The national post is about to tender for driverless vehicles in its parcel depots. It wants a low one that drives in under a loaded rack, jacks it off the floor and carries it to the packers, with no tape or marks on the floor. We'd build 300 a year. It's a middle-priced product: price counts, but so does whether the depots' own fitters can change a battery or a worn wheel with hand tools. They check every clause, so tell me where we fall short.

The racks are 800 mm square on four corner legs, with 700 clear between legs both ways, the underside 340 to 350 above the floor and a code plate under the middle. The payload is 500 kg, packed by hand, so its centre may be 100 mm off the middle and up to 1 m above the floor. All feet must be 15 mm clear of the floor within 10 seconds. Aisles are 1 m wide, so the rack has to keep its heading while the vehicle changes direction. I need at least 1 m/s loaded, 8 hours on a charge, sills up to 5 mm, and floors that are damp after mopping. People walk there: work to ISO 3691-4, and stop within 1.5 m of seeing someone. The depots' 48 V charging posts reach for the left flank at mid-length with two sprung pins, level with each other, 44 mm apart and 222 above the floor, 20 A, 50 N each. Their hoists take 200 kg, so stay under that.

We're a sheet-metal and machine-building shop. Large moulds and press tools don't pay at this number, and we have nobody to finish big panels by hand.

---

## What the rack leaves us

A rack underside at 340 and legs 700 apart set the envelope. I take 882 long, 598 wide over the bumpers and 320 to the load face. The stop button on the nose reaches 321. That leaves 51 mm beside each flank and 19 mm overhead.

A stroke of 50 brings the load face to 370, so a rack's feet rise 20 to 30 mm.

The vehicle must also turn beneath a rack that keeps its heading. The legs' inner corners lie 350 × √2 = 495 mm from the middle. Rounded ends keep the bumper corners within 448, and the rear stop button reaches 455.

I allow 150 kg for the vehicle, but work the forces at 170 kg, of which about 130 kg rests on the suspension pins.

## Main choices

| Question | Taken | Rejected | Why it loses |
|---|---|---|---|
| Load on the drive wheels | Rockers that share the payload | Drive wheels pressed down by springs alone | Springs that give 2,600 N would lift the empty vehicle, which weighs 1,670 N |
| Lift | Four screws | Scissor | Arms of 300 folded to 45 high need 5.3 kN / 0.15 = 35 kN |
| Rack's heading | Powered turntable | Fixed top | An 800 square rack has a diagonal of 1,131, and the aisle is 1,000 |
| End covers | Vacuum-formed ABS | Injection moulding | Needs large steel moulds |

## Grip, full and empty

Two drive wheels of 200 × 50 stand at mid-length, so the vehicle spins about its own middle. Each shares a rocker with a rear castor. The two front castors share a cross beam. The frame thus rests on three pins, and all six wheels follow the floor.

Each rocker pin lies 160 behind the wheel and 165 ahead of the trailing castor's contact. A spring of 270 N on the rocker's nose adds grip. With a centred load the pin carries 1,900 N, so the wheel gets (1,900 × 165 + 270 × 405) / 325 = 1,300 N, besides the rocker's own weight.

Each 400 W servo gives 1.27 N m. Through 25:1 that is about 28 N m, or 280 N at the tyre, with 800 N at peak. Ramping 670 kg at 0.5 m/s² takes 335 N, and rolling about 130 N. That is 465 N against a peak of 1,600 N for the pair. At 3,000 rpm the speed is 1.26 m/s.

The wheel runs on two bearings on a fixed hollow spigot. A keyed flange brings only torque, so the reducer's shaft carries no vehicle weight.

Sills are the hard case. A 75 mm castor at rest against a 5 mm step needs √(37.5² − 32.5²) / 32.5 = 0.575 of its load. With the payload 100 forward, the front pair carries (4,905 × 260 + 1,275 × 160 − 540 × 240) / 465 + 65 = 2,970 N, and so needs 1,710 N before rolling drag. The motors can't give that, so the vehicle must back off and take the sill rolling.

## Lifting in 71 mm

Only 71 mm lies between the lift deck and the lowered lifting plate. The screws hang from the plate and don't turn; their nuts turn in angular contact bearings. One belt drives all four nuts, so the plate stays level. Four guide shafts of 20 take side load, and the screws' ends float 0.3 in the plate so that the nuts see thrust only.

Payload, plate and turntable weigh 5.3 kN. The torque is 5,340 × 0.005 / (2π × 0.9) = 4.7 N m, well under the 28 N m of a third copy of the wheel gearmotor. An off-centre load puts about 2.4 kN on one screw, which is rated 15 kN. At 120 rpm and a lead of 5 the plate rises 10 mm/s. Ball screws run back under load, so the motor's brake holds the rack through the belt. If the belt broke, the rack would sink. Self-locking trapezoidal screws must replace the ball screws. At this size their lead is 4, so they need about 3 × 4.7 × 4 / 5 = 11 N m, and at 2 turns a second the stroke takes 50 / (2 × 4) = 6 s. Their nuts' wear, and their hold when the floor shakes them, are still to be worked out.

## Turning the rack

A sealed four-point ring bearing of 400 joins the lifting plate and the turntable. Its open middle leaves room for the camera that reads the rack's code. A 20-tooth pinion on the 120-tooth ring and a 50:1 reducer give 300:1, so 60°/s. An 800 square rack of 500 kg has 53 kg m², and so needs 53 N m for 1 rad/s². The drive gives 150 N m. No cable enters the turning part.

## Seeing people and stopping

The front safety scanner looks out 212 above the floor and dips 3°, so its plane also meets a person lying down. The rear one looks level at 125. A safety relay picks their fields from measured wheel speed. Bumpers with tape switches run round the corners, and there is a stop button at each end. Under a carried rack the front one's middle lies about 7 mm inside the rack's edge, with 370 − 321 = 49 mm above it. Try it with a rack, and move the button if a hand can't strike it easily. A broken field ramps the motors down under power: empty, 1.26² / (2 × 0.8) = 0.99 m, plus 0.25 m if the reaction takes 0.2 s.

## Materials and processes at 300 a year

| Pieces | Material | Process and what it asks |
|---|---|---|
| Floor, walls, rockers, cross beam | S355, 5 to 15 | Laser cut and welded; tabs locate many of the plates, pivots are reamed after welding |
| Lift deck | Aluminium 6061-T6, 12 | Laser cut, then bored; a third of steel's weight |
| Lifting plate, turntable tray | S355, 12 and 10 | Laser cut, then faced flat for the ring bearing |
| Carriers, nut hubs and housings, drive flanges | C45 | Turned |
| Drive wheels | Cast iron, TPU tyre | Cast and turned; the tyre is moulded into grooves and holes |
| Turn pinion | 16MnCr5 | Hobbed and hardened |
| Shell | DC01, 1.5 | Laser cut, bent, powder coated |
| Nose, tail | ABS, 3 | Vacuum formed with 3° draft, trimmed |
| Bumpers | EPDM | Extruded, with moulded corners glued on; one small mould serves all four |
| Guards and brackets | Steel sheet | Laser cut and bent |

Servos, reducers, screws, ring bearing, castors, scanners and most of the electrics are bought.

## Power and leads

A 48 V, 20 Ah battery stands between the rear castors. It holds 960 Wh, or 120 W over 8 hours. The charging contacts sit on the frame behind a window of the shell, so the shell carries no wire.

The drivers' power leads run over the left wheel, and the signal leads of the rear scanner and rear stop button over the right, on steel guards. Slack loops serve the rockers and the lift. Sheets close the floor's windows, and splash plates stand between the tyres and the motor drivers.

## Building and service

The frame is welded, reamed and coated. Rockers and beam go in from above and are pinned. The lift is built complete on its own deck and lowered in. Electronics, wheels, turntable, shell, battery and end covers follow.

For a battery, the tail comes off after four screws, then the clamp, and the pack leaves through the open end. For a wheel, the vehicle stands on blocks; covers, shell and a bay plate come off, and the wheel slides out sideways. Hex keys do it, with a slotted socket for the wheel's lock nut, which sits in a recess.

## Check against the brief

| Target | Verdict |
|---|---|
| 500 kg, 100 off centre, 1 m high | Missed if the belt breaks, as the rack then sinks: the self-locking screws are still to be sized. On a level floor drives and ball screws suffice by calculation; the strength of frame, rockers and cross beam is still to be worked out, and the proof load tested |
| Fits the racks | Met: 51 mm each side, 19 mm above. Reading the code plate, about 75 to 85 mm above the camera, is to be tested |
| Feet 15 mm clear in 10 s | Met: 20 to 30 mm on a level floor, in about 6 s with the self-locking screws |
| Turns under the rack in a 1 m aisle | Met: 910 mm circle, 40 mm to the legs |
| 1 m/s | Met: 1.26 m/s, loaded limit 1 m/s |
| 8 hours | Missed in steady loaded driving: it needs an average of 120 W or less, and rolling alone takes 130 N × 1 m/s = 130 W, and computer, scanners, camera and display 27 W more: 157 × 8 = 1,256 Wh before losses, against 960. Castors, lift deck and rear scanner leave no room for a larger pack, so size and test one with denser cells |
| 5 mm sills | Missed from rest with the load forward; rolling, to be tested. Will a run-up do? |
| Damp floors | To be tested: loaded, the lighter drive wheel needs a friction of 0.26. If the wet tyre gives less, its compound or tread must change |
| ISO 3691-4, stop in 1.5 m | Missed beside a carried rack: 80 on each side stays unguarded until the safety relay senses the lift. A 1 m aisle also leaves a rack only 100 on each side, where the standard asks for 500 or a hazard zone with signs and rules of its own: the post must say how it will run these aisles. The safety functions' performance levels are to be worked out, and the rest tested; about 1.25 m calculated, loaded 1.2 m |
| No floor marks | To be tested: the computer must find its way by the scanners and the wheels' encoders alone |
| Charging post | Met: contacts 44 apart, 222 high, on the left at mid-length. Relay and fuse take 30 A, and pins of 50 N bend the 8 mm acetal block to 50 × 35 / 490 = 3.6 MPa, of about 60 |
| Under 200 kg | Met by estimate: 150 kg allowed, though the pieces add up to nearer 170; weigh the first |
| Hand-tool service | Met, but a wheel needs the shell off and a lock-nut socket |
| Price | Not costed: quotes are needed before the tender |
| No hand finishing | Met: the cut edges of shell, centre disc and floor plate that a hand meets are brushed by machine on the flat blank, and these blanks are bought brushed. The covers must be bought trimmed by machine |
| No large moulds or press tools | Missed for the covers: their forms are large, but simple. May they stay? Bumpers moulded whole would need a mould about 600 wide, so they are extruded, and the mould for their corners is about 70 × 80 inside. The turntable's 560 mat is water-jet cut, without a die |

Three trade-offs remain:

- **Grip.** With the worst load, I estimate that the lighter drive wheel needs a friction of 0.42 on a ramp of 0.8 m/s² and 0.60 under brakes of 1 m/s² alone. The tyre gives about 0.6 dry, so such a brake-only stop has no margin, and less on a damp floor. The motors' brakes are therefore of 670 × 0.5 / 2 × 0.1 / 25 = 0.67 N m, which gives 0.5 m/s². Loaded, the controller keeps to 1 m/s and to a ramp of 0.5 m/s² too: 1 / (2 × 0.5) + 0.2 = 1.2 m to stop, and 0.42 × 0.5 / 0.8 = 0.26 of friction.
- **Lean.** Beyond about 0.85 m/s² sideways, or in a stop of 1 m/s² in reverse with the load aft, the frame leans onto its polyurethane buffers. The brakes of 0.5 m/s² cure the stop; in curves the controller slows down to stay below 0.85 m/s².
- **View.** When the rack stands skew to the vehicle, its legs cross the scanners' view and hide people. Every field for travel therefore reaches at least 320 to each side, right from the scanner, which is 30 short of the legs of a rack that the vehicle drives under. At 10° of skew a leg's corner stands 455 from the middle lengthwise, 48 beyond the front scanner, and 275 to the side. It breaks the field, so the vehicle travels only with the rack square. Only the fields for turning on the spot leave the legs out. A carried rack reaches 400 to each side, though, so fields of 320 leave 400 − 320 = 80 beside the vehicle's path unguarded. With the lift up they must reach past 400 from just beyond the legs, and for that the safety relay still needs lift sensors of its own.

The model that follows still has the ball screws and the 20 Ah battery, and its safety relay doesn't sense the lift. All three hold up its release.

design.py (build123d, millimetres) builds the pieces and their assembly, and ends with product, the parts list, where each made piece names the folder of its shop programs. Its other words: bodies: what moves as one, the first standing still; joins: how the copies of a body hold; joints: a tree, each at 0 in the pose drawn; stops: copies that meet at the end of a range; couples: gears, screws, belts and cables; rolls: how it runs on the floor; springs: their two ends; cables: drawn only; order: each copy with the way it comes from, and how far; show: about six seconds of the product at work; along: threaded on before the wire is fixed; bends: pressed aside as the other moves; carries: the load of its use; yearly: how many are made in a year; spec: the ratings, loads, sizes and flows of such a product; drives: what moves each axis; tools: tool points with their payload. Part 1 of 4:

FILE: design.py
"""SLAM jacking AGV, 500 kg: differential drive on rockers, a lift of four ball screws, and a ring turntable.
x runs across (+x is the vehicle's left, the charger's side), the nose points to -y, the origin is on the floor under the turntable."""
import functools
import math

from build123d import *


# ---- Body
WIDTH, HEIGHT, CLEARANCE = 590, 320, 25
SHELL_HALF, SHELL_TOP, SHELL_T, SHELL_BEND, SHELL_OPENING = 300, 315, 1.5, 3, 570
SEAM, SEAM_STRIP, SEAM_SQUEEZE = 1.5, (560, 6, 10), 0.5  # between the shell and each end cover
SHELL_FLANGE = 36  # stiffens the deck's ends
SHELL_SCREWS = [(y, 50) for y in (-252, 252)]
SHELL_GAP, SHELL_PAD, SHELL_HOLE = 1.5, 20, 6.6  # the flanks stand off the welded frame on rubber pads, and the wide holes let shell and covers be lined up
WIPER = (10, 3)  # felt under the shell's opening
END_R, END_TIP, END_CORNER, END_DRAFT = 470, 437, 35, 3  # nose and tail in plan
COVER_T, COVER_BOTTOM, COVER_TOP, COVER_EDGE = 3, 68, 314.5, 10
RAMP_Y, RAMP_ANGLE, RAMP_HALF, RAMP_FLANK, RAMP_BLEND = 350, 22, 180, 20, 25
PANEL_HOLE, BUTTON_X, BUTTON_DOWN = 22.5, 95, 38  # 22 mm panel series; DOWN is measured along the ramp
DISPLAY, DISPLAY_DOWN, KEY_X, KEY_DOWN = (152, 66, 8), 42, -100, 28  # on the far side of the tail
LIGHT_Z, SLIT_H, SLOT_FROM, SLOT_TO, SLOT_H, SLOT_R = 212, 12, 38, 172, 22.2, 5
LENS, LENS_ANGLE, LENS_GROOVE = (124, 18, 6), 13, 2
LENS_FOOT, LENS_RECESS, LENS_SCREW_Y, LIGHT_BOARD, LIGHT_BOARD_Y = 8, 3, 13, (124, 22), 19.5
LAMPS, LAMP_PITCH, LAMP_ROWS_APART = 9, 12, 16  # the scanner looks out between the two rows, through 180 degrees
SERVICE_ANGLE, SERVICE_Z, SERVICE_DEPTH, SERVICE_FACE, SERVICE_T, SERVICE_R = 26.5, 244, 7, (100, 72), 4, 6  # panel behind the tail; the stop button stands 13 proud of the skin
SERVICE_HOLES = [(16, 0), (-26, 16), (-26, -16)]  # stop button, brake release and charge socket
SERVICE_FOOT, SERVICE_SCREWS_APART, SERVICE_SCREWS_BACK, SERVICE_WINDOW, SERVICE_WINDOW_X = (60, 42), 36, 22, (82, 66), 207
BUMPER_H, BUMPER_PROUD, BUMPER_DEPTH, BUMPER_EDGE = 42, 4, 12, 3
BUMPER_WALL, BUMPER_LIP, BUMPER_RIB, TAPE = 4, 5, (3, 6), (4, 14)  # channel, rib and tape switch run round both corners
BUMPER_JOINT = 30  # degrees from the middle, where the extruded length meets a moulded corner
RAIL_T, RAIL_FLAT, RAIL_HOLE, RAIL_NOTCH = 3, 4, 8, 22  # the notch lets the reamer through to the beam's lugs
COVER_BLOCK_X, COVER_BLOCK_BACK, COVER_BLOCK_T, COVER_SCREW_Y, COVER_SCREW_Z, INSERT_HOLE = 264, 266, 15, 279, (100, 268), (6, 10)
TONGUE_PLAY, COVER_PLUG, COVER_PLUG_X, COVER_PLUG_Y = 0.5, (44, 20, 14), -150, -325
CHARGE_Z, CHARGE_BLOCK, CHARGE_BOSS, CHARGE_CORNERS = 222, (130, 55, 8), (96, 45, 4), (4, 5)
CHARGE_UPSTAND = (140, 256)  # width and top: the block sits on the frame, behind a window of the shell
CONTACT, CONTACT_STEM, CONTACT_THREAD, CONTACT_SUNK, CONTACTS_APART, CHARGE_SCREWS_APART = (34, 5), 8.9, 8, 4, 44, 114

# ---- Turntable
RING_OD, RING_ID, RING_T, MAT_T = 560, 364, 5, 3
RING_BOLT_R, WASHER_ANGLES, PLAIN_ANGLES = 237, (0, 45, 135, 180, 225, 315), (90, 270)
WASHER_D, WASHER_T, WASHER_SPIGOT, WASHER_SPIGOT_L = 50, 2.5, 24, 4.5
DISC_D, DISC_T, DISC_SCREW_R, DISC_SPACER, WELL_D, WELL_DEPTH = 360, 2, 165, 3, 110, 45
SKIRT_H, SKIRT_T, WELL_WINDOW_T, WELL_WINDOW_UP = 53, 2, 3, 2
TRAY_T, TRAY_STOCK, TRAY_ID, TRAY_OD, SPOKE_W, HOME_TAB = 10, 12, 300, 376, 50, 20  # faced on both sides, flat within 0.1 for the slewing ring
SLEW_OD, SLEW_RACE, SLEW_H, SLEW_STEP, SLEW_OUTER_PCD, SLEW_INNER_PCD, SLEW_BOLTS = 400, 346, 28, 7, 376, 326, 12
DOWEL, DOWEL_ANGLES = (8, 20), (105, 285)  # pressed into the slewing ring, they set its place against both pinions
DOWEL_SEAT, DOWEL_SLOT = DOWEL[0] + 0.02, 10  # the lifting plate has a hole for the first, beside the drive pinion, and a radial slot for the second
MODULE, RING_TEETH, PINION_TEETH, BACKLASH = 2.5, 120, 20, 0.2
PINION_W, PINION_UP, ENCODER_PINION_W, ENCODER_HUB, ENCODER_SHAFT = 24, 13, 12, (24, 10), 8
HOME_R, CAMERA_HOLE, CAMERA_SCREWS_APART, ENCODER_PILOT, ENCODER_PCD = 120, 32, 46, 20, 30

# ---- Lift
STROKE = 50
UNDERRUN, OVERRUN = 1, 2  # from the ends of the stroke to the hard stops
LIFT_PLATE_T, LIFT_PLATE_STOCK = 12, 15  # faced on both sides, flat within 0.1 for the slewing ring and parallel for the tangs
LIFT_PLATE_D, LIFT_LOBE_D, LIFT_WINDOW_D, LIFT_WINDOW_R = 408, 56, 96, 108
SCREW_X, SCREW_Y, SCREW_D, SCREW_LEAD, SCREW_L = 165, 150, 20, 5, 121
TANG_SOCKET, TANG_FLOAT, TANG_L, LEAD_IN = (18, 12), 0.3, LIFT_PLATE_T + 0.2, 0.5  # the tangs stand proud and float in the plate, so the guides take the side loads
NUT_D, NUT_L, NUT_FLANGE, NUT_FLANGE_T, NUT_PCD, NUT_ANGLES = 36, 51, 58, 10, 47, (0, 45, 135, 180, 225, 315)  # ball nut 20 x 5
NUT_BEARING, NUT_BEARING_GAP, NUT_LOCK = (30, 55, 13), 4, (30, 45, 7)  # 7006 and KM6
HUB_FLANGE_T, HUB_NECK, HUB_BORE = 15, (37, 5), 22
HOUSING_D, HOUSING_L, HOUSING_FLANGE, HOUSING_FLANGE_T, HOUSING_PCD, HOUSING_SHOULDER = 68, 28, 96, 6, 82, 49
GUIDE_Y, GUIDE_D, GUIDE_SUNK, BUSH, BUSH_FLANGE, BUSH_PCD = 70, 20, 4, (32, 80), (54, 8), 43
COLLAR_D, COLLAR_T, PILLAR_D, ROD_THREAD = 45, 5, 20, 20  # the collars stand out so far that the sensors miss the bushes
BELT_PITCH, BELT_W, BELT_TEETH, BELT_BACK, BELT_LAND, BELT_DEPTH = 5, 25, 308, 1.2, 0.6, 2  # HTD 5M
PULLEY_TEETH, PULLEY_H, PULLEY_FLANGE, PULLEY_Z, LIFT_MOTOR_Y = 48, 30, 84, 206, -170
IDLER_AT, IDLER_D, IDLER_BEARING, IDLER_SHOULDER, IDLER_SEAT, STUD_D, STUD_BORE = (82, -165), 40, (15, 32, 9), 28, 11, 20, 8.5
TENSIONER_W, TENSIONER_T, TENSIONER_SCREWS, TENSIONER_TRAVEL = 30, 12, (50, 80), 10  # set from above, through a window of the lifting plate, once that rests on all four screws
SENSOR_D, SENSOR_L, SENSOR_GAP, SENSOR_BRACKET_X, SENSOR_BRACKET_W, SENSOR_BRACKET_FOOT = 12, 50, 2, -130, 36, 30
SENSOR_LEAD, SENSOR_TRAVEL = 1.5, 6  # a sensor switches so far before an edge reaches its axis, and is set in a slot

# ---- Gearmotors: servo flange of 60, reducers of the 80 frame
SERVO_SIDE, SERVO_FLANGE_T, SERVO_PILOT, SERVO_PCD, SERVO_SHAFT, SERVO_400_L, SERVO_200_L = 60, 8, 50, 70, 14, 145, 115
REDUCER_RATIO, REDUCER_D, REDUCER_PILOT, REDUCER_PCD, REDUCER_SHAFT, REDUCER_KEY = 25, 80, 60, 70, 20, 6
REDUCER_BARREL, REDUCER_CUBE, REDUCER_SEAT, REDUCER_COLLAR, REDUCER_SHAFT_L = 60, 70, 55, 22, 62
TURN_RATIO, TURN_REDUCER_L = 50, 100
KEY_DEPTH = {6: 2.8, 5: 2.3}  # keyways in hubs, DIN 6885

# ---- Running gear
WHEEL_D, WHEEL_W, TRACK, TYRE_T, TYRE_EDGE = 200, 50, 500, 8, 3
TYRE_RIB, TYRE_RIB_IN, TYRE_PLUG, TYRE_PLUGS = (4, 2), 13, (8, 4), 12  # the tyre fills two grooves and a row of holes in the rim
RIM_T, WEB_T, WHEEL_BOSS, WHEEL_PCD, WHEEL_SHOULDER, WHEEL_RECESS, CAST_DRAFT, CAST_FILLET = 7, 10, 104, 88, 62, 74, 4, 5
WHEEL_BEARING, WHEEL_SPACER, WHEEL_LOCK, WHEEL_THREAD = (45, 68, 12), (51, 10), (45, 65, 10), 13  # 6909 and KM9
CARRIER_D, CARRIER_T, CARRIER_PILOT_L, CARRIER_PCD, CARRIER_BORE = 106, 8, 6, 86, 35
FLANGE_T, FLANGE_HUB = 6, (33, 40)
ROCKER_X, ROCKER_T, ROCKER_R, ROCKER_EYE, ROCKER_KNEE, ROCKER_TAIL, ROCKER_SLOT_Y, ROCKER_SWING = 200, 12, 54, 30, 232, 152, 125, 3.6
SPRING_D, SPRING_WIRE, SPRING_COILS, SPRING_FREE, SPRING_Y = 25, 3.5, 13, 105, -80  # 270 N on each rocker's nose press its drive wheel down
SPRING_SEAT_T, SPRING_SPIGOT, SPRING_THREAD, ROCKER_NOSE = 3, (17.5, 8), 12, (52, 84)  # the nose's bottom and top
PIVOT_Y, PIVOT_Z, PIVOT_X, PIN_D, PIN_HEAD, BOSS_D, BOSS_L = 160, 65, 229, 20, (32, 4), 40, 62  # the pin lies midway between drive wheel and castor
BOSS_PLAY, KEEPER_R, KEEPER_NOTCH = 0.4, 16.5, 9  # a screw's head in a notch keeps each pin from turning
PIVOT_BUSH, BUSH_OVERSIZE, CIRCLIP_GROOVE = (23, 16.5, 30, 1.5), 0.05, (19, 1.3)  # dry bush 20 x 23, DIN 471 groove
CASTOR_X, CASTOR_Y, CASTOR_H, CASTOR_D, CASTOR_W, CASTOR_TRAIL, CASTOR_ROOM = 185, 300, 100, 75, 36, 25, 140
CASTOR_PLATE, CASTOR_HOLES, PAD_L, PAD_T = (100, 84, 4), (80, 60), 104, 12
FRONT_CASTOR_X, BEAM_Y = 120, -330  # as far ahead as the nose lets the castors swivel
BEAM_T, BEAM_SWING, BUMP_STOP = 15, 3.2, (20, 8)
BUFFER, BUFFER_Y, BUFFER_X = (25, 15), 323, 140  # after 1 to 2 degrees they pass an uneven load on to the castors

# ---- Frame
FLOOR_T, WALL_T, LUG_T, LUG_R, LUG_TOP, BEAM_LUG_FOOT = 8, 5, 8, 22, 100, 90
GUSSET_TOP, GUSSET_TOE = 110, 8  # at the front bulkhead, and at the foremost lug
WALL_HALF, POST_W, POST_TOP, BULKHEAD_Y, SPINE_X, BLOCK = 292, 54, 288, 222, 55, (25, 30)
TAB, WELD_PLAY, TAB_Z, WINDOW_R, PIN_ACCESS = 30, 0.5, (62, 116), 10, 44
WHEEL_SLOT = (62, 184)
FLOOR_WINDOW, FLOOR_WINDOWS_AT, FLOOR_COVER_T, FLOOR_COVER_LAP = (84, 280), [(x, 56) for x in (-122, 0, 122)], 1, 8
BAY_HALF, BAY_STRIP, BAY_SCREW_Y, BAY_SCREW_Z = 122, (30, 126), 113, (50, 154)  # wheel and drivers come out through this bay
BAY_WINDOWS = [((y, 102), (90, 100)) for y in (-53, 53)]  # middle and size
SPINE_WINDOWS = [((-70, 112), (110, 88)), ((95, 102), (150, 80))]
FRONT_WINDOWS, REAR_WINDOWS = [((x, 104), (160, 76)) for x in (-172, 172)], [((x, 102), (76, 76)) for x in (-122, 122)]
DECK_Z, DECK_T, DECK_HALF_W, SHELF, WING, WING_FROM, DECK_CORNER = 172, 12, 285, (255, 350), (262, 362), 114, 20
DECK_WINDOWS = [((0, 40), (96, 260)), ((-95, 25), (50, 140)), ((95, 25), (50, 140)), ((-83, -274), (134, 64)), ((83, -274), (134, 64))]
SERVICE_WING = [(-WING[0], 340), (-190, 383), (-WING_FROM, 409)]  # the right wing follows the tail, and carries service panel and rear scanner
CABLE_WINDOWS = [((x, -168), (48, 56)) for x in (-245, 245)]
GUARD_X, GUARD_W, GUARD_HALF, GUARD_H, GUARD_FOOT, GUARD_T = 244, 52, 96, 32, 26, 2
SPLASH_X, SPLASH_Y, SPLASH_W, SPLASH_BOTTOM, SPLASH_FOOT, SPLASH_T, SPLASH_SCREWS_APART = 248, -106, 64, 43, 26, 1.5, 40

# ---- Electrics
BATTERY, BATTERY_Y, BATTERY_PLUG, BATTERY_PLUG_Y, BATTERY_TRAY_T, BATTERY_TRAY_H = (215, 146, 175), 305, (50, 40, 24), 308, 3, 30
CLAMP, CLAMP_Y, CLAMP_SCREWS_APART, CLAMP_PAD, PAD_CORNER, CLAMP_SPACER = (276, 26, 5), 350, 252, (180, 24, 12), 3, 35  # the foam pad is squeezed by a third
DRIVER, DRIVER_SCREWS_APART, DRIVER_X, DRIVER_Y = (70, 100, 26), 108, (226, 135, -135, -226), -160
DRIVER_PLUGS = {"chain in": (-22, -30), "chain out": (0, -30), "supply": (22, -30), "safety": (0, 0), "encoder": (-22, 30), "motor": (0, 30), "resistor": (22, 30)}
SOUNDER_AT, SOUNDER_SIDE, SOUNDER_SCREWS_APART, SOUNDER_HOLE = (-232, -275), 52, 42, 44
SCANNER_Y, SCANNER, SCANNER_PLANE, SCANNER_SCREWS_APART = -407, (50, 50, 70), 47, 40
SCANNER_DIP = 3  # the front one looks down out of its slit: its plane is 186 high at 0.5 m and 133 at 1.5 m, and so meets a person on the floor
REAR_SCANNER_ANGLE, REAR_SLIT = 19.5, 410  # the rear one hangs under the lift deck, beside the battery's way out, with its plane level at 125
STAND_T, STAND_W, STAND_Y, STAND_LEG_X, STAND_FOOT, STAND_SHELF, STAND_SCREWS_X = 4, 30, -401, -36, 42, 64, (-55, -70)
PLATE, PLATE_Y, MOUNT_GRID, MOUNT = (490, 112, 4), -294, (470, 80), (15, 10)  # electronics plate
HOOD, HOOD_AT, HOOD_GRID, HOOD_POST = (250, 136, 1.5), (-102, 14), (234, 96), (7, 50)
COMPUTER, COMPUTER_X, COMPUTER_GRID, AERIALS, SMA = (140, 104, 45), 140, (152, 80), [(-50, -42), (50, -42)], (6.35, 0.7)
COMPUTER_SOCKETS, COMPUTER_PLUG_OUT = (-27, -9, 9, 27), 24
CONTROL_BOARD, CONTROL_X, FUSE_BOARD, FUSE_BOARD_AT = (130, 90), -145, (120, 80), (195, 280)
CONTROL_PLUGS = {"drives": (-40, 38), "encoder": (-18, 38), "home": (-3, 38), "lift low": (11, 38), "lift high": (25, 38), "charge relay": (38, 38), "supply": (-58, 20), "display": (-58, -4),
                 "computer": (58, 20), "safety": (58, -12), "nose": (-36, -38), "sounder": (0, -38)}
FUSE_INLETS, FUSE_OUTLETS, PLUG_H = [(-26, 22), (-46, 22)], [(x, -28) for x in (40, 20, 0, -20)], 9  # plus and minus
BOARD_T, BOARD_EDGE, BOARD_SPACER, DIN_SCREWS_APART, SAFETY_RELAY, SAFETY_X = 1.6, 5, 8, 50, (70, 88, 38), -35
MAIN_FUSE_AT, CHARGE_FUSE_AT, FUSE_EARS = (-140, 280), (184, 340), 80
CONTROL_FUSE_AT, CONTROL_FUSE_EARS = (-183, 280), 44
CONTACTOR_AT, CONTACTOR_EARS = (-235, 268), 58
CONVERTER_AT, CONVERTER_EARS = (-250, 162), 64
CHARGE_RELAY_AT, PRECHARGE_RELAY_AT, RELAY_EARS = (270, 162), (-232, 215), 44
BRAKE_RESISTOR_AT, PRECHARGE_RESISTOR_AT, RESISTOR_EARS = (232, 175), (-150, 215), 66  # the lift deck cools them
TIE_MOUNT, TIES_UNDER_DECK, TIE_ON_DECK, TIE_UNDER_PLATE = (22, 15.5, 9.4), [(73, -70), (-73, -70)], (-24, -100), (-24, 36)
TIE_SEAT, TIE_TUNNEL = 2, (4.8, 7.3)  # the tunnel passes over the screw's head
EDGE_STRIP_T, EDGE_STRIP_PROUD = 1.5, 2
CLEAR = {3: 3.4, 4: 4.5, 5: 5.5, 6: 6.6, 8: 9}  # clearance holes
PITCH = {3: 0.5, 4: 0.7, 5: 0.8, 6: 1, 8: 1.25}
END_WASHER, SLOT_WASHER = (8.4, 23, 4), (8.4, 16, 1.6)  # DIN 6340 and ISO 7089
THREAD_RELIEF = (2.4, 3)  # on the diameter, and wide, for a pitch of 1.5
PRESS, SHAFT_PRESS = 0.02, 0.015  # bearing seats in housings (N7) and on shafts (m5) are so much tighter than their rings
SLIP = 0.015  # the seat of an outer ring that stands still (H7) is so much wider
EDGE_BREAK = 0.3  # on the cut edges of shell, centre disc and floor plate that a hand meets
SINK = 2.24  # countersinks for ISO 10642, in screw diameters


def sin(angle):
    return math.sin(math.radians(angle))


def cos(angle):
    return math.cos(math.radians(angle))


def tan(angle):
    return math.tan(math.radians(angle))


def at_angles(radius, angles, centre=(0, 0)):
    return [(centre[0] + radius * cos(a), centre[1] + radius * sin(a)) for a in angles]


def bolt_circle(pcd, count, start=0, centre=(0, 0)):
    return at_angles(pcd / 2, [start + k * 360 / count for k in range(count)], centre)


def grid(dx, dy, centre=(0, 0)):
    """The corners of a rectangle; two points if one side is 0."""
    return list(dict.fromkeys((centre[0] + i * dx / 2, centre[1] + j * dy / 2) for j in (-1, 1) for i in (1, -1)))


def seat(origin, x, z):
    return Location(Plane(origin, x, z))


# ---- Places that follow from the sizes
SIDES = (1, -1)
LOW, HIGH = (Align.CENTER, Align.CENTER, Align.MIN), (Align.CENTER, Align.CENTER, Align.MAX)
FLIP = Rot(180, 0, 0)
FLOOR_TOP, DECK_TOP, AXLE_Z = CLEARANCE + FLOOR_T, DECK_Z + DECK_T, WHEEL_D / 2
SHELL_IN = WIDTH / 2 - SHELL_T
WALL_OUT = SHELL_IN - SHELL_GAP
WALL_IN = WALL_OUT - WALL_T
TONGUE_X = WALL_IN - TONGUE_PLAY
RAIL_OUT = BUMPER_DEPTH - BUMPER_PROUD
RING_Z = HEIGHT - MAT_T - RING_T
TRAY_Z = RING_Z - TRAY_T
SLEW_Z = TRAY_Z - SLEW_H - SLEW_STEP
LIFT_PLATE_Z = SLEW_Z - LIFT_PLATE_T
PINION_R = MODULE * (RING_TEETH - PINION_TEETH) / 2
PULLEY_R = PULLEY_TEETH * BELT_PITCH / (2 * math.pi)
BUSH_BOTTOM = DECK_TOP + (BUSH_FLANGE[1] - BUSH[1]) / 2
GUIDE_Z, GUIDE_SEAT = BUSH_BOTTOM - STROKE - OVERRUN, GUIDE_D + 0.04
GUIDE_L, PILLAR_L = LIFT_PLATE_Z + GUIDE_SUNK - GUIDE_Z, LIFT_PLATE_Z - UNDERRUN - DECK_TOP
HUB_SHOULDER = HUB_FLANGE_T + HUB_NECK[1]
NUT_BEARING_Z = [PULLEY_Z - HUB_SHOULDER - NUT_BEARING[2], PULLEY_Z - HUB_SHOULDER - 2 * NUT_BEARING[2] - NUT_BEARING_GAP]
HUB_JOURNAL_END = PULLEY_Z - NUT_BEARING_Z[1]
HUB_L = HUB_JOURNAL_END + NUT_LOCK[2] + 2
WHEEL_IN = (TRACK - WHEEL_W) / 2 - ROCKER_X
CARRIER_SHOULDER = WHEEL_IN - ROCKER_T
WHEEL_STACK = 2 * WHEEL_BEARING[2] + WHEEL_SPACER[1]
CARRIER_L = CARRIER_SHOULDER + WHEEL_STACK + WHEEL_LOCK[2] + 1
CARRIER_RELIEF, HUB_RELIEF = CARRIER_SHOULDER + WHEEL_STACK - THREAD_RELIEF[1] / 2, THREAD_RELIEF[1] / 2 - HUB_JOURNAL_END
HUB_RECESS = NUT_L - NUT_FLANGE_T - PULLEY_H + 0.5
LUG_GAP = BOSS_L + 2 * PIVOT_BUSH[3] + 1
PIN_GRIP = LUG_GAP + 2 * LUG_T + 0.8
PIN_L, PIN_SHANK = PIN_GRIP + CIRCLIP_GROOVE[1] + 3, PIN_D - 0.04  # f7
ROCKER_TOP, PAD_TOP = AXLE_Z + ROCKER_R, CASTOR_H + PAD_T
STUD_Z = DECK_TOP + TENSIONER_T
STUD_SHOULDER = PULLEY_Z + IDLER_SEAT - IDLER_BEARING[2] - STUD_Z
STUD_L = PULLEY_Z + PULLEY_H - IDLER_SEAT + IDLER_BEARING[2] - 0.5 - STUD_Z
PLATE_Z = DECK_TOP + MOUNT[1]
PLATE_TOP = PLATE_Z + PLATE[2]
BATTERY_Z = FLOOR_TOP + BATTERY_TRAY_T
REAR_PLANE_Z, SPRING_Z = DECK_Z - SCANNER_PLANE, ROCKER_NOSE[1] + SPRING_SEAT_T
SPRING_L, SPRING_SEAT_H = DECK_Z - SPRING_SEAT_T - SPRING_Z, SPRING_SEAT_T + SPRING_SPIGOT[1]
SCREWS, GUIDES = grid(2 * SCREW_X, 2 * SCREW_Y), grid(2 * SCREW_X, 2 * GUIDE_Y)
PILLARS, CASTORS = grid(2 * SCREW_X, 0), [*grid(2 * CASTOR_X, 0, (0, CASTOR_Y)), *grid(2 * FRONT_CASTOR_X, 0, (0, BEAM_Y))]
BLOCK_Y = BULKHEAD_Y - BLOCK[0] / 2
BLOCKS = [*grid(2 * WALL_IN - BLOCK[0], 2 * BLOCK_Y), *grid(2 * (SPINE_X + WALL_T) + BLOCK[0], 0, (0, -BLOCK_Y)), *grid(2 * SPINE_X - BLOCK[0], 0, (0, BLOCK_Y))]
BUMP_STOPS, SPRINGS = [grid(2 * ROCKER_X + ROCKER_T, 0, (0, y)) for y in (0, SPRING_Y)]
BUFFERS = [*grid(2 * ROCKER_X + ROCKER_T, 0, (0, BUFFER_Y)), *grid(2 * BUFFER_X, 0, (0, BEAM_Y))]
LUG_OFFSET, ROCKER_TAB_Y = (LUG_GAP + LUG_T) / 2, (PIVOT_Y - LUG_R + BULKHEAD_Y) / 2
ROCKER_LUGS_X, BEAM_LUGS_Y = [s * (PIVOT_X + k * LUG_OFFSET) for s in SIDES for k in SIDES], [BEAM_Y + k * LUG_OFFSET for k in SIDES]
DOWELS = at_angles(SLEW_OUTER_PCD / 2, DOWEL_ANGLES)
TENSIONER_HOLES = [(IDLER_AT[0], IDLER_AT[1] + y) for y in TENSIONER_SCREWS]
GUARD_HOLES = [p for s in SIDES for p in grid(0, 2 * GUARD_HALF + GUARD_FOOT + 6, (s * GUARD_X, 0))]
SENSOR_BRACKET_HOLES = grid(0, 2 * SENSOR_D, (SENSOR_BRACKET_X + SENSOR_BRACKET_FOOT - 9, -GUIDE_Y))
SENSOR_Z = [GUIDE_Z - COLLAR_T - SENSOR_LEAD, GUIDE_Z + STROKE + SENSOR_LEAD]
BAY_SCREWS = [(s * BAY_SCREW_Y, z) for s in SIDES for z in BAY_SCREW_Z]
FLANK_SCREWS = [*SHELL_SCREWS, *[(s * COVER_SCREW_Y, z) for s in (-1, 1) for z in COVER_SCREW_Z]]
STAND_HOLES = [(x, STAND_Y) for x in STAND_SCREWS_X]
SPLASH_HOLES = [p for s in SIDES for p in grid(SPLASH_SCREWS_APART, 0, (s * SPLASH_X, SPLASH_Y - SPLASH_FOOT + 9))]
HOOD_POSTS = grid(*HOOD_GRID, (HOOD_AT[0], 0))
SCANNER_HOLES = grid(SCANNER_SCREWS_APART, 0)
DRIVER_HOLES = [p for x in DRIVER_X for p in grid(0, DRIVER_SCREWS_APART, (x, DRIVER_Y))]
SOUNDER_HOLES = grid(SOUNDER_SCREWS_APART, SOUNDER_SCREWS_APART, SOUNDER_AT)
POWER_UNITS = {"Main fuse": (MAIN_FUSE_AT, 0, FUSE_EARS), "Charge fuse": (CHARGE_FUSE_AT, 90, FUSE_EARS), "Control fuse": (CONTROL_FUSE_AT, 0, CONTROL_FUSE_EARS),  # place, turn and screws apart
               "Contactor": (CONTACTOR_AT, 0, CONTACTOR_EARS), "Converter": (CONVERTER_AT, 0, CONVERTER_EARS), "Charge relay": (CHARGE_RELAY_AT, 0, RELAY_EARS),
               "Precharge relay": (PRECHARGE_RELAY_AT, 90, RELAY_EARS), "Precharge resistor": (PRECHARGE_RESISTOR_AT, 90, RESISTOR_EARS), "Brake resistor": (BRAKE_RESISTOR_AT, 0, RESISTOR_EARS)}
POWER_HOLES = [p for at, turn, ears in POWER_UNITS.values() for p in at_angles(ears / 2, (turn - 90, turn + 90), at)]
MOUNTS, CLAMP_HOLES = grid(*MOUNT_GRID, (0, PLATE_Y)), grid(CLAMP_SCREWS_APART, 0, (0, CLAMP_Y))
WASHERS, PLAIN_SCREWS, DISC_SCREWS = at_angles(RING_BOLT_R, WASHER_ANGLES), at_angles(RING_BOLT_R, PLAIN_ANGLES), bolt_circle(2 * DISC_SCREW_R, 4, 45)
LENS_SCREWS, LIGHT_SCREWS = [grid(LENS[0] - LENS_FOOT, 0, (0, y)) for y in (LENS_SCREW_Y, LENS_SCREW_Y - LIGHT_BOARD_Y)]
RAMP = Plane((0, -RAMP_Y, COVER_TOP - (RAMP_Y - SHELL_HALF) * tan(END_DRAFT)), (1, 0, 0), (0, -sin(RAMP_ANGLE), cos(RAMP_ANGLE)))
NOSE_HOLES = [(0, -BUTTON_DOWN), (-BUTTON_X, -BUTTON_DOWN), (BUTTON_X, -BUTTON_DOWN)]
TAIL_HOLES = [(0, -DISPLAY_DOWN), (KEY_X, -KEY_DOWN)]
TAIL_CENTRE = Pos(0, END_TIP - END_R, 0)
SERVICE = TAIL_CENTRE * Rot(0, 0, SERVICE_ANGLE) * seat((0, END_R - SERVICE_DEPTH, SERVICE_Z), (-1, 0, 0), (0, 1, 0))
SERVICE_LEG_X = (SERVICE_FACE[0] - SERVICE_FOOT[0]) / 2
SERVICE_SCREWS = [tuple((SERVICE * Pos(SERVICE_LEG_X + s * SERVICE_SCREWS_APART / 2, 0, -SERVICE_SCREWS_BACK)).position)[:2] for s in SIDES]
SCANNERS = [Pos(0, SCANNER_Y, LIGHT_Z) * Rot(SCANNER_DIP, 0, 0) * Pos(0, 0, -SCANNER_PLANE),
            TAIL_CENTRE * Rot(0, 0, REAR_SCANNER_ANGLE) * Pos(0, END_R - END_TIP - SCANNER_Y, DECK_Z) * FLIP]
REAR_SCANNER_HOLES = [tuple((SCANNERS[1] * Pos(*at)).position)[:2] for at in SCANNER_HOLES]


def board_holes(size, centre=(0, 0)):
    return grid(size[0] - 2 * BOARD_EDGE, size[1] - 2 * BOARD_EDGE, centre)


# ---- Features and sketches that many pieces share
def boss(d, start, end, points=((0, 0),), mode=Mode.ADD):
    with Locations(*[(x, y, min(start, end)) for x, y in points]):
        Cylinder(d / 2, abs(end - start), align=LOW, mode=mode)


def bore(d, start, end, points=((0, 0),)):
    boss(d, start, end, points, Mode.SUBTRACT)


def block(length, width, start, end, points=((0, 0),), mode=Mode.ADD):
    with Locations(*[(x, y, min(start, end)) for x, y in points]):
        Box(length, width, abs(end - start), align=LOW, mode=mode)


def holes(d, points=((0, 0),)):
    with Locations(*points):
        Hole(d / 2)


def countersinks(thread, z, points=((0, 0),)):
    with Locations(*[(x, y, z) for x, y in points]):
        CounterSinkHole(CLEAR[thread] / 2, SINK * thread / 2, counter_sink_angle=90)


def lead_ins(d, z, points):
    """Chamfers the mouths of bores in the top face at z."""
    with Locations(*[(x, y, z) for x, y in points]):
        Cone(d / 2, d / 2 + LEAD_IN, LEAD_IN, align=HIGH, mode=Mode.SUBTRACT)


def blind_threads(thread, z, depth, points=((0, 0),)):
    """Tapped from the face at z, up or down by the sign of depth; the core hole runs three pitches further."""
    bore(thread, z, z + depth, points)
    bore(round(thread - PITCH[thread] + 0.01, 1), z, z + depth + math.copysign(3 * PITCH[thread], depth), points)


def keyway(shaft, key, start, end):
    reach = shaft / 2 + KEY_DEPTH[key]
    block(reach, key, start, end, [(reach / 2, 0)], Mode.SUBTRACT)


def windows(openings):
    for middle, size in openings:
        with Locations(middle):
            RectangleRounded(*size, WINDOW_R, mode=Mode.SUBTRACT)


def wheel_notches(edge):
    """Open to the plate's edge, so that a wheel slides off sideways."""
    return [((s * edge, 0), (2 * edge - TRACK + WHEEL_SLOT[0], WHEEL_SLOT[1])) for s in SIDES]


def half_section(*corners):
    """The outline of a turned piece, from corners (diameter, z) or (diameter, z, chamfer)."""
    plain, points = [Vector(c[0] / 2, c[1]) for c in corners], []
    for k, corner in enumerate(corners):
        here, neighbours = plain[k], (plain[k - 1], plain[(k + 1) % len(plain)])
        points += [here + (n - here).normalized() * corner[2] for n in neighbours] if len(corner) > 2 else [here]
    with BuildSketch(Plane.XZ) as section:
        Polygon(*[(p.X, p.Y) for p in points], align=None)
    return section.sketch


def folded(t, radius, *corners):
    """The section of a sheet with square bends, in the XZ plane, from the corners of its middle line."""
    points = [Vector(c) for c in corners]
    legs = [(b - a).normalized() for a, b in zip(points, points[1:])]
    across = [Vector(-leg.Y, leg.X) * t / 2 for leg in legs]
    shifts = [across[0], *[a + b for a, b in zip(across, across[1:])], across[-1]]
    with BuildSketch(Plane.XZ) as section:
        with BuildLine():
            for side in SIDES:
                start = points[0] + shifts[0] * side
                for k in range(1, len(legs)):
                    corner, r = points[k] + shifts[k] * side, radius + t * (legs[k - 1].cross(legs[k]).Z * side < 0)
                    Line(start, corner - legs[k - 1] * r)
                    start = corner + legs[k] * r
                    ThreePointArc(corner - legs[k - 1] * r, corner + (legs[k] - legs[k - 1]) * r * (1 - cos(45)), start)
                Line(start, points[-1] + shifts[-1] * side)
            for k in (0, -1):
                Line(points[k] + shifts[k], points[k] - shifts[k])
        make_face()
    return section.sketch


def involute_gear(teeth, inner, outer, thicker):
    """Teeth of 20 degrees between two radii, with one on +x; thicker is added to each at the pitch circle."""
    pitch_r, roll = MODULE * teeth / 2, lambda a: math.tan(a) - a
    base_r = pitch_r * cos(20)
    half = lambda r: math.degrees((math.pi * MODULE / 2 + thicker) / (2 * pitch_r) + roll(math.radians(20)) - roll(math.acos(min(base_r / r, 1))))
    start, step, edges = max(inner, base_r), 360 / teeth, []
    radii = [start, (start + pitch_r) / 2, pitch_r, (pitch_r + outer) / 2, outer] if inner < base_r else [inner, pitch_r, outer]
    spot = lambda r, a: Vector(r * cos(a), r * sin(a))
    for k in range(teeth):
        for way in (-1, 1):
            flank = [spot(r, k * step + way * half(r)) for r in radii]
            edges += [Edge.make_three_point_arc(*flank[i:i + 3]) for i in range(0, len(flank) - 2, 2)]
            edges += [Edge.make_line(spot(inner, k * step + way * half(inner)), flank[0])] if inner < base_r else []
        edges.append(Edge.make_three_point_arc(*[spot(outer, k * step + way * half(outer)) for way in (-1, 0, 1)]))
        edges.append(Edge.make_three_point_arc(*[spot(inner, k * step + a) for a in (half(inner), step / 2, step - half(inner))]))
    return Face(Wire.combine(edges)[0])


def pinion_teeth():
    return involute_gear(PINION_TEETH, MODULE * (PINION_TEETH / 2 - 1.25), MODULE * (PINION_TEETH / 2 + 1), -BACKLASH / 2)


def end_plan(inset, back=0, flat=0):
    """The nose's outline in plan, inset from the cover's face: sides with draft, two corners and the main arc; flat lies between corner and arc."""
    centre, way, out = Vector(0, END_R - END_TIP), Vector(-sin(END_DRAFT), -cos(END_DRAFT)), Vector(cos(END_DRAFT), -sin(END_DRAFT))
    start = Vector(WIDTH / 2 - END_CORNER / cos(END_DRAFT), -SHELL_HALF) - centre
    corner = centre + start + way * (math.sqrt(start.dot(way) ** 2 - start.length**2 + (END_R - END_CORNER) ** 2 + flat**2) - start.dot(way))
    normal = (corner - centre).normalized().rotate(Axis.Z, -math.degrees(math.atan2(flat, END_R - END_CORNER)))
    r = END_CORNER - inset
    right = [Vector(WIDTH / 2 - inset / cos(END_DRAFT) + back * tan(END_DRAFT), back - SHELL_HALF), corner + out * r, corner + (out + normal).normalized() * r, corner + normal * r, centre + normal * (END_R - inset)]
    left = [Vector(-p.X, p.Y) for p in right]
    with BuildSketch() as plan:
        with BuildLine():
            Line(left[0], right[0])
            ThreePointArc(left[4], (0, inset - END_TIP), right[4])
            for side in (left, right):
                Line(*side[:2])
                ThreePointArc(*side[1:4])
                if flat:
                    Line(*side[3:])
        make_face()
    return plan.sketch


def end_band(outer, inner, back=0):
    """A strip between two insets, along the bumper's whole length."""
    with BuildSketch() as band:
        add(end_plan(outer, back, RAIL_FLAT))
        add(end_plan(inner, back + 5, RAIL_FLAT), mode=Mode.SUBTRACT)
    return band.sketch


def raise_up(sketch, start, end, mode=Mode.ADD):
    extrude(sketch.moved(Location((0, 0, start))), amount=end - start, dir=(0, 0, 1), mode=mode)


# ---- Frame: flat pieces lie in XY, with their height in the vehicle as y
def make_floor_plate():
    with BuildPart() as plate:
        with BuildSketch():
            Rectangle(2 * WALL_OUT, 2 * SHELL_HALF - 4)
            for turn in (0, 180):
                add(end_plan(RAIL_OUT + RAIL_T, 5, RAIL_FLAT), rotation=turn)
            windows([*[(at, FLOOR_WINDOW) for at in FLOOR_WINDOWS_AT], *wheel_notches(WALL_OUT)])
            with Locations(*[(x, ROCKER_TAB_Y) for x in ROCKER_LUGS_X], *[Location((0, y), 90) for y in BEAM_LUGS_Y]):  # for the lugs' tabs
                Rectangle(LUG_T + WELD_PLAY, TAB + WELD_PLAY, mode=Mode.SUBTRACT)
        extrude(amount=FLOOR_T, dir=(0, 0, 1))
        holes(CASTOR_ROOM, CASTORS)
        holes(SOUNDER_HOLE, [SOUNDER_AT])
        holes(3, SOUNDER_HOLES)
        holes(4, DRIVER_HOLES)
        holes(5, STAND_HOLES)
    return plate.part


def make_floor_cover():
    """Bonded over a window of the floor plate."""
    with BuildPart() as cover_sheet:
        with BuildSketch():
            RectangleRounded(*[size + 2 * FLOOR_COVER_LAP for size in FLOOR_WINDOW], WINDOW_R)
        extrude(amount=FLOOR_COVER_T)
    return cover_sheet.part


def wall_blank(half, slots=(), tabs=True):
    """A wall from the floor plate to the lift deck, with tabs on both ends and slots for those of others."""
    with BuildSketch() as blank:
        with Locations((0, FLOOR_TOP)):
            Rectangle(2 * half, DECK_Z - FLOOR_TOP, align=(Align.CENTER, Align.MIN))
        if tabs:
            with Locations(*[(0, z) for z in TAB_Z]):
                Rectangle(2 * (half + WALL_T - 0.5), TAB)
        for x in slots:
            with Locations(*[(s * (x + WALL_T / 2), z) for s in SIDES for z in TAB_Z]):
                Rectangle(WALL_T + WELD_PLAY, TAB + WELD_PLAY, mode=Mode.SUBTRACT)
    return blank.sketch


def make_side_wall():
    """Stands between the wheel bay and a cover."""
    with BuildPart() as wall:
        with BuildSketch() as outline:
            add(wall_blank(WALL_HALF, [BULKHEAD_Y], tabs=False))
            with Locations(*grid(2 * WALL_HALF - POST_W, 0, (0, DECK_Z))):
                Rectangle(POST_W, POST_TOP - DECK_Z, align=(Align.CENTER, Align.MIN))
            fillet(outline.vertices().group_by(Axis.Y)[-1], 5)
            with Locations((BAY_HALF, 0)):
                Rectangle(WALL_HALF, HEIGHT, align=Align.MIN, mode=Mode.INTERSECT)
        extrude(amount=WALL_T)
        holes(5, SHELL_SCREWS[1:])
        holes(SHELL_HOLE, [(COVER_SCREW_Y, z) for z in COVER_SCREW_Z])
        holes(PIN_ACCESS, [(PIVOT_Y, PIVOT_Z)])
    return wall.part


def make_mirrored_side_wall():
    with BuildPart() as wall:
        mirror(make_side_wall(), about=Plane.YZ)
    return wall.part


def make_bay_strip():
    """Welded behind a side wall's edge, for the bay plate's screws."""
    with BuildPart() as strip:
        block(*BAY_STRIP, -WALL_T / 2, WALL_T / 2)
        holes(5, grid(0, BAY_SCREW_Z[1] - BAY_SCREW_Z[0], (BAY_SCREW_Y - BAY_HALF, 0)))
    return strip.part


def make_bay_plate():
    """Ties the two walls of a side together, and backs the shell."""
    with BuildPart() as plate:
        with BuildSketch():
            with Locations((0, (FLOOR_TOP + DECK_Z) / 2)):
                RectangleRounded(2 * (BAY_HALF - WELD_PLAY), DECK_Z - FLOOR_TOP - 2 * WELD_PLAY, 3)
            windows(BAY_WINDOWS)
        extrude(amount=WALL_T)
        countersinks(5, WALL_T, BAY_SCREWS)
    return plate.part


def make_charge_plate():
    """The bay plate of the charger's side, whose upstand carries the charge block."""
    width, top = CHARGE_UPSTAND
    with BuildPart() as plate:
        add(make_bay_plate())
        with BuildSketch() as upstand:
            with Locations((0, DECK_Z - WELD_PLAY)):
                Rectangle(width, top - DECK_Z + WELD_PLAY, align=(Align.CENTER, Align.MIN))
            fillet(upstand.vertices().group_by(Axis.Y)[-1], WINDOW_R)
            add(charge_window(), mode=Mode.SUBTRACT)
        extrude(amount=WALL_T)
        countersinks(4, WALL_T, grid(CHARGE_SCREWS_APART, 0, (0, CHARGE_Z)))
    return plate.part


def charge_window():
    with BuildSketch() as window:
        with Locations((0, CHARGE_Z)):
            RectangleRounded(CHARGE_BOSS[0] + 1, CHARGE_BOSS[1] + 1, CHARGE_CORNERS[1] + 0.5)
    return window.sketch


def make_front_bulkhead():
    with BuildPart() as bulkhead:
        with BuildSketch():
            add(wall_blank(WALL_IN, [SPINE_X]))
            windows(FRONT_WINDOWS)
        extrude(amount=WALL_T)
        holes(PIN_ACCESS, [(0, PIVOT_Z)])
    return bulkhead.part


def make_rear_bulkhead():
    with BuildPart() as bulkhead:
        with BuildSketch():
            add(wall_blank(WALL_IN, [SPINE_X]))
            with Locations(*grid(2 * ROCKER_X + ROCKER_T, 0, (0, DECK_Z))):  # the rockers drop through these
                RectangleRounded(ROCKER_T + 5, 190, 5, mode=Mode.SUBTRACT)
            windows(REAR_WINDOWS)
        extrude(amount=WALL_T)
    return bulkhead.part


def make_spine_web():
    with BuildPart() as web:
        with BuildSketch():
            add(wall_blank(BULKHEAD_Y))
            windows(SPINE_WINDOWS)
        extrude(amount=WALL_T)
    return web.part


def eye_outline(centre, radius, *corners):
    """An outline that runs round an eye and through the corners, anticlockwise, with tangent flanks."""
    middle, ends = Vector(centre), []
    for corner, way in ((corners[-1], 1), (corners[0], -1)):
        reach = Vector(corner) - middle
        ends.append(middle + reach.normalized().rotate(Axis.Z, way * math.degrees(math.acos(radius / reach.length))) * radius)
    with BuildSketch() as outline:
        Polygon(centre, *[(p.X, p.Y) for p in ends[1:]], *corners, *[(p.X, p.Y) for p in ends[:1]], align=None)
        with Locations(centre):
            Circle(radius)
    return outline.sketch


def make_rocker_lug():
    with BuildPart() as lug:
        extrude(eye_outline((PIVOT_Y, PIVOT_Z), LUG_R, (PIVOT_Y - LUG_R, FLOOR_TOP), (BULKHEAD_Y, FLOOR_TOP), (BULKHEAD_Y, LUG_TOP)), amount=LUG_T, dir=(0, 0, 1))
        block(TAB, 2 * (FLOOR_T - 1), 0, LUG_T, [(ROCKER_TAB_Y, FLOOR_TOP)])
        holes(PIN_D, [(PIVOT_Y, PIVOT_Z)])
        holes(5, [(PIVOT_Y, PIVOT_Z + KEEPER_R)])
    return lug.part


def make_beam_lug():
    with BuildPart() as lug:
        extrude(eye_outline((0, PIVOT_Z), LUG_R, *[(s * BEAM_LUG_FOOT / 2, FLOOR_TOP + h) for s, h in ((-1, 8), (-1, 0), (1, 0), (1, 8))]), amount=LUG_T, dir=(0, 0, 1))
        block(TAB, 2 * (FLOOR_T - 1), 0, LUG_T, [(0, FLOOR_TOP)])
        holes(PIN_D, [(0, PIVOT_Z)])
        holes(5, [(0, PIVOT_Z + KEEPER_R)])
    return lug.part


def make_beam_gusset():
    """Stands against the ends of both beam lugs, and carries their load under the cross beam to the front bulkhead."""
    heel, toe = -BULKHEAD_Y - WALL_T, min(BEAM_LUGS_Y) - LUG_T / 2
    with BuildPart() as gusset:
        with BuildSketch():
            Polygon((toe, FLOOR_TOP), (heel, FLOOR_TOP), (heel, GUSSET_TOP), (toe, FLOOR_TOP + GUSSET_TOE), align=None)
        extrude(amount=WALL_T)
    return gusset.part


def make_deck_block():
    with BuildPart() as piece:
        block(BLOCK[0], BLOCK[0], 0, BLOCK[1])
        holes(8)
    return piece.part


def make_bumper_rail():
    with BuildPart() as rail:
        raise_up(end_band(RAIL_OUT, RAIL_OUT + RAIL_T), 0, BUMPER_H)
        with BuildSketch(Plane.XZ):
            with Locations((0, BUMPER_H / 2)):  # for the tape switch's lead
                Circle(RAIL_HOLE / 2)
            with Locations((0, PIVOT_Z - CLEARANCE)):
                Circle(RAIL_NOTCH / 2)
        extrude(amount=END_TIP, mode=Mode.SUBTRACT)
    return rail.part


def make_battery_tray():
    t = BATTERY_TRAY_T
    half_x, half_y, top = BATTERY[0] / 2 + 1 + t / 2, BATTERY[1] / 2 + 1 + t / 2, BATTERY_TRAY_H
    with BuildPart() as tray:
        extrude(folded(t, t, (-half_x, top), (-half_x, t / 2), (half_x, t / 2), (half_x, top)), amount=half_y - 1.5 * t, both=True)
        extrude(folded(t, t, (-half_y, top), (-half_y, t / 2), (half_y, t / 2), (half_y, top)).rotate(Axis.Z, 90), amount=half_x - 3 * t, both=True)
        with BuildSketch():
            RectangleRounded(BATTERY[0] - 70, BATTERY[1] - 70, WINDOW_R)
        extrude(amount=t, mode=Mode.SUBTRACT)
    return tray.part

# ---- Running gear
def make_rocker():
    """The drive wheel's axle is x = 0; the nose ahead of it takes the spring, and the tail the castor."""
    end, tip, (bottom, top) = CASTOR_Y + CASTOR_PLATE[1] / 2 - 8, SPRING_Y - SPRING_D / 2, ROCKER_NOSE
    with BuildPart() as rocker:
        with BuildSketch() as outline:
            add(eye_outline((PIVOT_Y, PIVOT_Z), ROCKER_EYE, (ROCKER_KNEE, PAD_TOP), (end, PAD_TOP), (end, ROCKER_TAIL), (0, ROCKER_TOP), (0, AXLE_Z - ROCKER_R)))
            with Locations((0, AXLE_Z)):
                Circle(ROCKER_R)
            Polygon((tip, top), (tip, bottom), (0, AXLE_Z - ROCKER_R), (0, top), align=None)
            fillet(outline.vertices().group_by(Axis.X)[-1].sort_by(Axis.Y)[-1], 10)
            fillet(outline.vertices().group_by(Axis.X)[0].sort_by(Axis.Y)[0], 10)
            with Locations((ROCKER_SLOT_Y, ROCKER_TOP - 36)):
                SlotOverall(120, 30, mode=Mode.SUBTRACT)
        extrude(amount=ROCKER_T, dir=(0, 0, 1))
        holes(REDUCER_PILOT, [(0, AXLE_Z)])
        holes(CLEAR[6], bolt_circle(REDUCER_PCD, 4, 45, (0, AXLE_Z)))
        holes(8, bolt_circle(CARRIER_PCD, 4, 0, (0, AXLE_Z)))
        holes(BOSS_D + BOSS_PLAY, [(PIVOT_Y, PIVOT_Z)])
        with Locations(seat((SPRING_Y, top, ROCKER_T / 2), (1, 0, 0), (0, 1, 0))):
            blind_threads(6, 0, -SPRING_THREAD)
    return rocker.part


def make_rocker_spring():
    """A compression spring with closed and ground ends, at its fitted length."""
    return rolled_tube(SPRING_D, SPRING_WIRE, SPRING_L)


def make_spring_seat():
    """Its spigot stands inside the spring's end coils."""
    d = SPRING_SPIGOT[0]
    with BuildPart() as piece:
        revolve(half_section((CLEAR[6], 0), (SPRING_D, 0, 0.5), (SPRING_D, SPRING_SEAT_T), (d, SPRING_SEAT_T), (d, SPRING_SEAT_H, 1), (CLEAR[6], SPRING_SEAT_H)))
    return piece.part


def make_cross_beam():
    """Each castor pad lies in a rebate and is welded all round, so the beam's full depth takes the castor's twist at a floor step."""
    knee, end = FRONT_CASTOR_X - PAD_L / 2 - WELD_PLAY, FRONT_CASTOR_X + CASTOR_PLATE[0] / 2 - 8
    arm = [(knee, CASTOR_H), (knee, PAD_TOP), (end, PAD_TOP), (end, ROCKER_TOP)]
    with BuildPart() as beam:
        with BuildSketch() as outline:
            add(eye_outline((0, PIVOT_Z), ROCKER_EYE - 1, *arm, *[(-x, z) for x, z in reversed(arm)]))
            fillet(outline.vertices().group_by(Axis.Y)[-1], 10)
        extrude(amount=BEAM_T, dir=(0, 0, 1))
        holes(BOSS_D + BOSS_PLAY, [(0, PIVOT_Z)])
    return beam.part


def make_castor_pad():
    with BuildPart() as pad:
        with BuildSketch():
            RectangleRounded(PAD_L, CASTOR_PLATE[1], 10)
        extrude(amount=PAD_T)
        holes(8, grid(*CASTOR_HOLES))
    return pad.part


def make_pivot_boss():
    with BuildPart() as piece:
        revolve(half_section((PIVOT_BUSH[0], 0, PIVOT_BUSH[3]), (BOSS_D, 0, 1), (BOSS_D, BOSS_L, 1), (PIVOT_BUSH[0], BOSS_L, PIVOT_BUSH[3])))
    return piece.part


def make_pivot_pin():
    d, (groove, width) = PIN_SHANK, CIRCLIP_GROOVE
    with BuildPart() as pin:
        revolve(half_section((0, -PIN_HEAD[1]), (PIN_HEAD[0], -PIN_HEAD[1], 0.5), (PIN_HEAD[0], 0, 0.5), (d, 0), (d, PIN_GRIP), (groove, PIN_GRIP), (groove, PIN_GRIP + width), (d, PIN_GRIP + width), (d, PIN_L, 1), (0, PIN_L)))
        holes(KEEPER_NOTCH, [(KEEPER_R, 0)])
    return pin.part


def make_wheel_carrier():
    """The wheel runs on this hollow spigot; its thread M45 x 1.5 takes a KM9 lock nut."""
    d, pilot, relief, (deep, wide) = WHEEL_BEARING[0], REDUCER_PILOT - 0.02, CARRIER_RELIEF, THREAD_RELIEF
    with BuildPart() as carrier:
        revolve(half_section((CARRIER_BORE, -CARRIER_PILOT_L, 0.5), (pilot, -CARRIER_PILOT_L, 1), (pilot, 0), (CARRIER_D, 0, 0.5), (CARRIER_D, CARRIER_T, 0.5), (WHEEL_SPACER[0], CARRIER_T), (WHEEL_SPACER[0], CARRIER_SHOULDER), (d, CARRIER_SHOULDER),
                             (d, relief), (d - deep, relief), (d - deep, relief + wide), (d, relief + wide), (d, CARRIER_L, 1), (CARRIER_BORE, CARRIER_L, 0.5)))
        countersinks(8, CARRIER_T, bolt_circle(CARRIER_PCD, 4))
        countersinks(6, CARRIER_T, bolt_circle(REDUCER_PCD, 4, 45))
    return carrier.part


def make_bearing_spacer():
    (d, length), inside = WHEEL_SPACER, WHEEL_BEARING[0] + 0.2
    with BuildPart() as spacer:
        revolve(half_section((inside, 0, 0.3), (d, 0, 0.3), (d, length, 0.3), (inside, length, 0.3)))
    return spacer.part


def wheel_pockets():
    """The cast hollows on both sides of the web, in section; they run 10 past the faces."""
    depth = (WHEEL_W - WEB_T) / 2
    inner, outer = WHEEL_BOSS / 2, WHEEL_D / 2 - TYRE_T - RIM_T
    with BuildSketch(Plane.XZ) as pockets:
        for face, way in ((0, 1), (WHEEL_W, -1)):
            Polygon(*[(r + lean * deep * tan(CAST_DRAFT), face + way * deep) for r, lean, deep in ((inner, 1, -10), (outer, -1, -10), (outer, -1, depth), (inner, 1, depth))][::way], align=None)
        fillet([v for v in pockets.vertices() if 0 < v.Y < WHEEL_W], CAST_FILLET)
    return pockets.sketch


def tyre_keys():
    """What the tyre fills in the rim: two ribs against walking off, and plugs that carry the torque."""
    rim, (wide, deep), (d, length) = WHEEL_D - 2 * TYRE_T, TYRE_RIB, TYRE_PLUG
    with BuildPart() as keys:
        for z in (TYRE_RIB_IN - wide / 2, WHEEL_W - TYRE_RIB_IN - wide / 2):
            revolve(half_section((rim - 2 * deep, z), (rim + 2, z), (rim + 2, z + wide), (rim - 2 * deep, z + wide)))
        with Locations(*[Rot(0, 0, (k + 0.5) * 360 / TYRE_PLUGS) * seat((rim / 2 - length, 0, WHEEL_W / 2), (0, 1, 0), (1, 0, 0)) for k in range(TYRE_PLUGS)]):
            Cylinder(d / 2, length + 1, align=LOW)
            Cone(0, d / 2, 0.3 * d, align=HIGH)
    return keys.part


def make_wheel_hub():
    rim, seat_d, width = WHEEL_D - 2 * TYRE_T, WHEEL_BEARING[1] - PRESS, WHEEL_BEARING[2]
    with BuildPart() as hub:
        revolve(half_section((seat_d, 0, 0.5), (rim, 0), (rim, WHEEL_W), (WHEEL_RECESS, WHEEL_W, 0.5), (WHEEL_RECESS, WHEEL_STACK + 1), (seat_d, WHEEL_STACK + 1, 0.5), (seat_d, WHEEL_STACK - width), (WHEEL_SHOULDER, WHEEL_STACK - width), (WHEEL_SHOULDER, width), (seat_d, width)))
        revolve(wheel_pockets(), mode=Mode.SUBTRACT)
        add(tyre_keys(), mode=Mode.SUBTRACT)
        blind_threads(6, WHEEL_W, -WHEEL_THREAD, bolt_circle(WHEEL_PCD, 6, 30))
    return hub.part


def make_tyre():
    with BuildPart() as tyre:
        boss(WHEEL_D, 0, WHEEL_W)
        fillet(tyre.edges().filter_by(GeomType.CIRCLE), TYRE_EDGE)
        holes(WHEEL_D - 2 * TYRE_T)
        add(tyre_keys())
    return tyre.part


def make_drive_flange():
    """Takes its centre from the reducer's shaft alone, and is screwed to the wheel through clearance holes."""
    hub, length = FLANGE_HUB
    with BuildPart() as flange:
        revolve(half_section((REDUCER_SHAFT, -length, 0.5), (hub, -length, 0.5), (hub, 0), (WHEEL_BOSS, 0, 0.5), (WHEEL_BOSS, FLANGE_T, 1), (REDUCER_SHAFT, FLANGE_T, 0.5)))
        keyway(REDUCER_SHAFT, REDUCER_KEY, -length, FLANGE_T)
        holes(CLEAR[6], bolt_circle(WHEEL_PCD, 6, 30))
    return flange.part


# ---- Lift
def make_lift_deck():
    half = BULKHEAD_Y + WALL_T
    flank = [(SHELF[0], -SHELF[1]), (SHELF[0], -half), (DECK_HALF_W, -half), (DECK_HALF_W, half), (WING[0], half)]
    wing = [(WING[0], WING[1] - 2 * DECK_CORNER), (WING[0] - 2 * DECK_CORNER, WING[1]), (WING_FROM, WING[1])]
    with BuildPart() as deck:
        with BuildSketch() as outline:
            Polygon(*flank, *wing, (WING_FROM, half), (-WING_FROM, half), *SERVICE_WING[::-1], *[(-x, y) for x, y in flank[::-1]], align=None)
            fillet(outline.vertices(), 6)
            windows([*DECK_WINDOWS, *CABLE_WINDOWS, *wheel_notches(DECK_HALF_W)])
        extrude(amount=DECK_T)
        holes(HOUSING_D, SCREWS)
        lead_ins(HOUSING_D, DECK_T, SCREWS)
        holes(BUSH[0], GUIDES)
        lead_ins(BUSH[0], DECK_T, GUIDES)
        holes(REDUCER_PILOT, [(0, LIFT_MOTOR_Y)])
        holes(CLEAR[8], [*BLOCKS, *PILLARS])
        holes(CLEAR[6], bolt_circle(REDUCER_PCD, 4, 45, (0, LIFT_MOTOR_Y)))
        holes(CLEAR[3], REAR_SCANNER_HOLES)
        holes(8, TENSIONER_HOLES)
        holes(6, [*[p for at in SCREWS for p in bolt_circle(HOUSING_PCD, 4, 45, at)], *BUMP_STOPS, *SPRINGS, *BUFFERS, *CLAMP_HOLES])
        holes(5, [*[p for at in GUIDES for p in bolt_circle(BUSH_PCD, 4, 45, at)], *SERVICE_SCREWS])
        holes(4, [*GUARD_HOLES, *SPLASH_HOLES, *SENSOR_BRACKET_HOLES, *POWER_HOLES, *MOUNTS, *TIES_UNDER_DECK, TIE_ON_DECK])
        holes(3, board_holes(FUSE_BOARD, FUSE_BOARD_AT))
    return deck.part
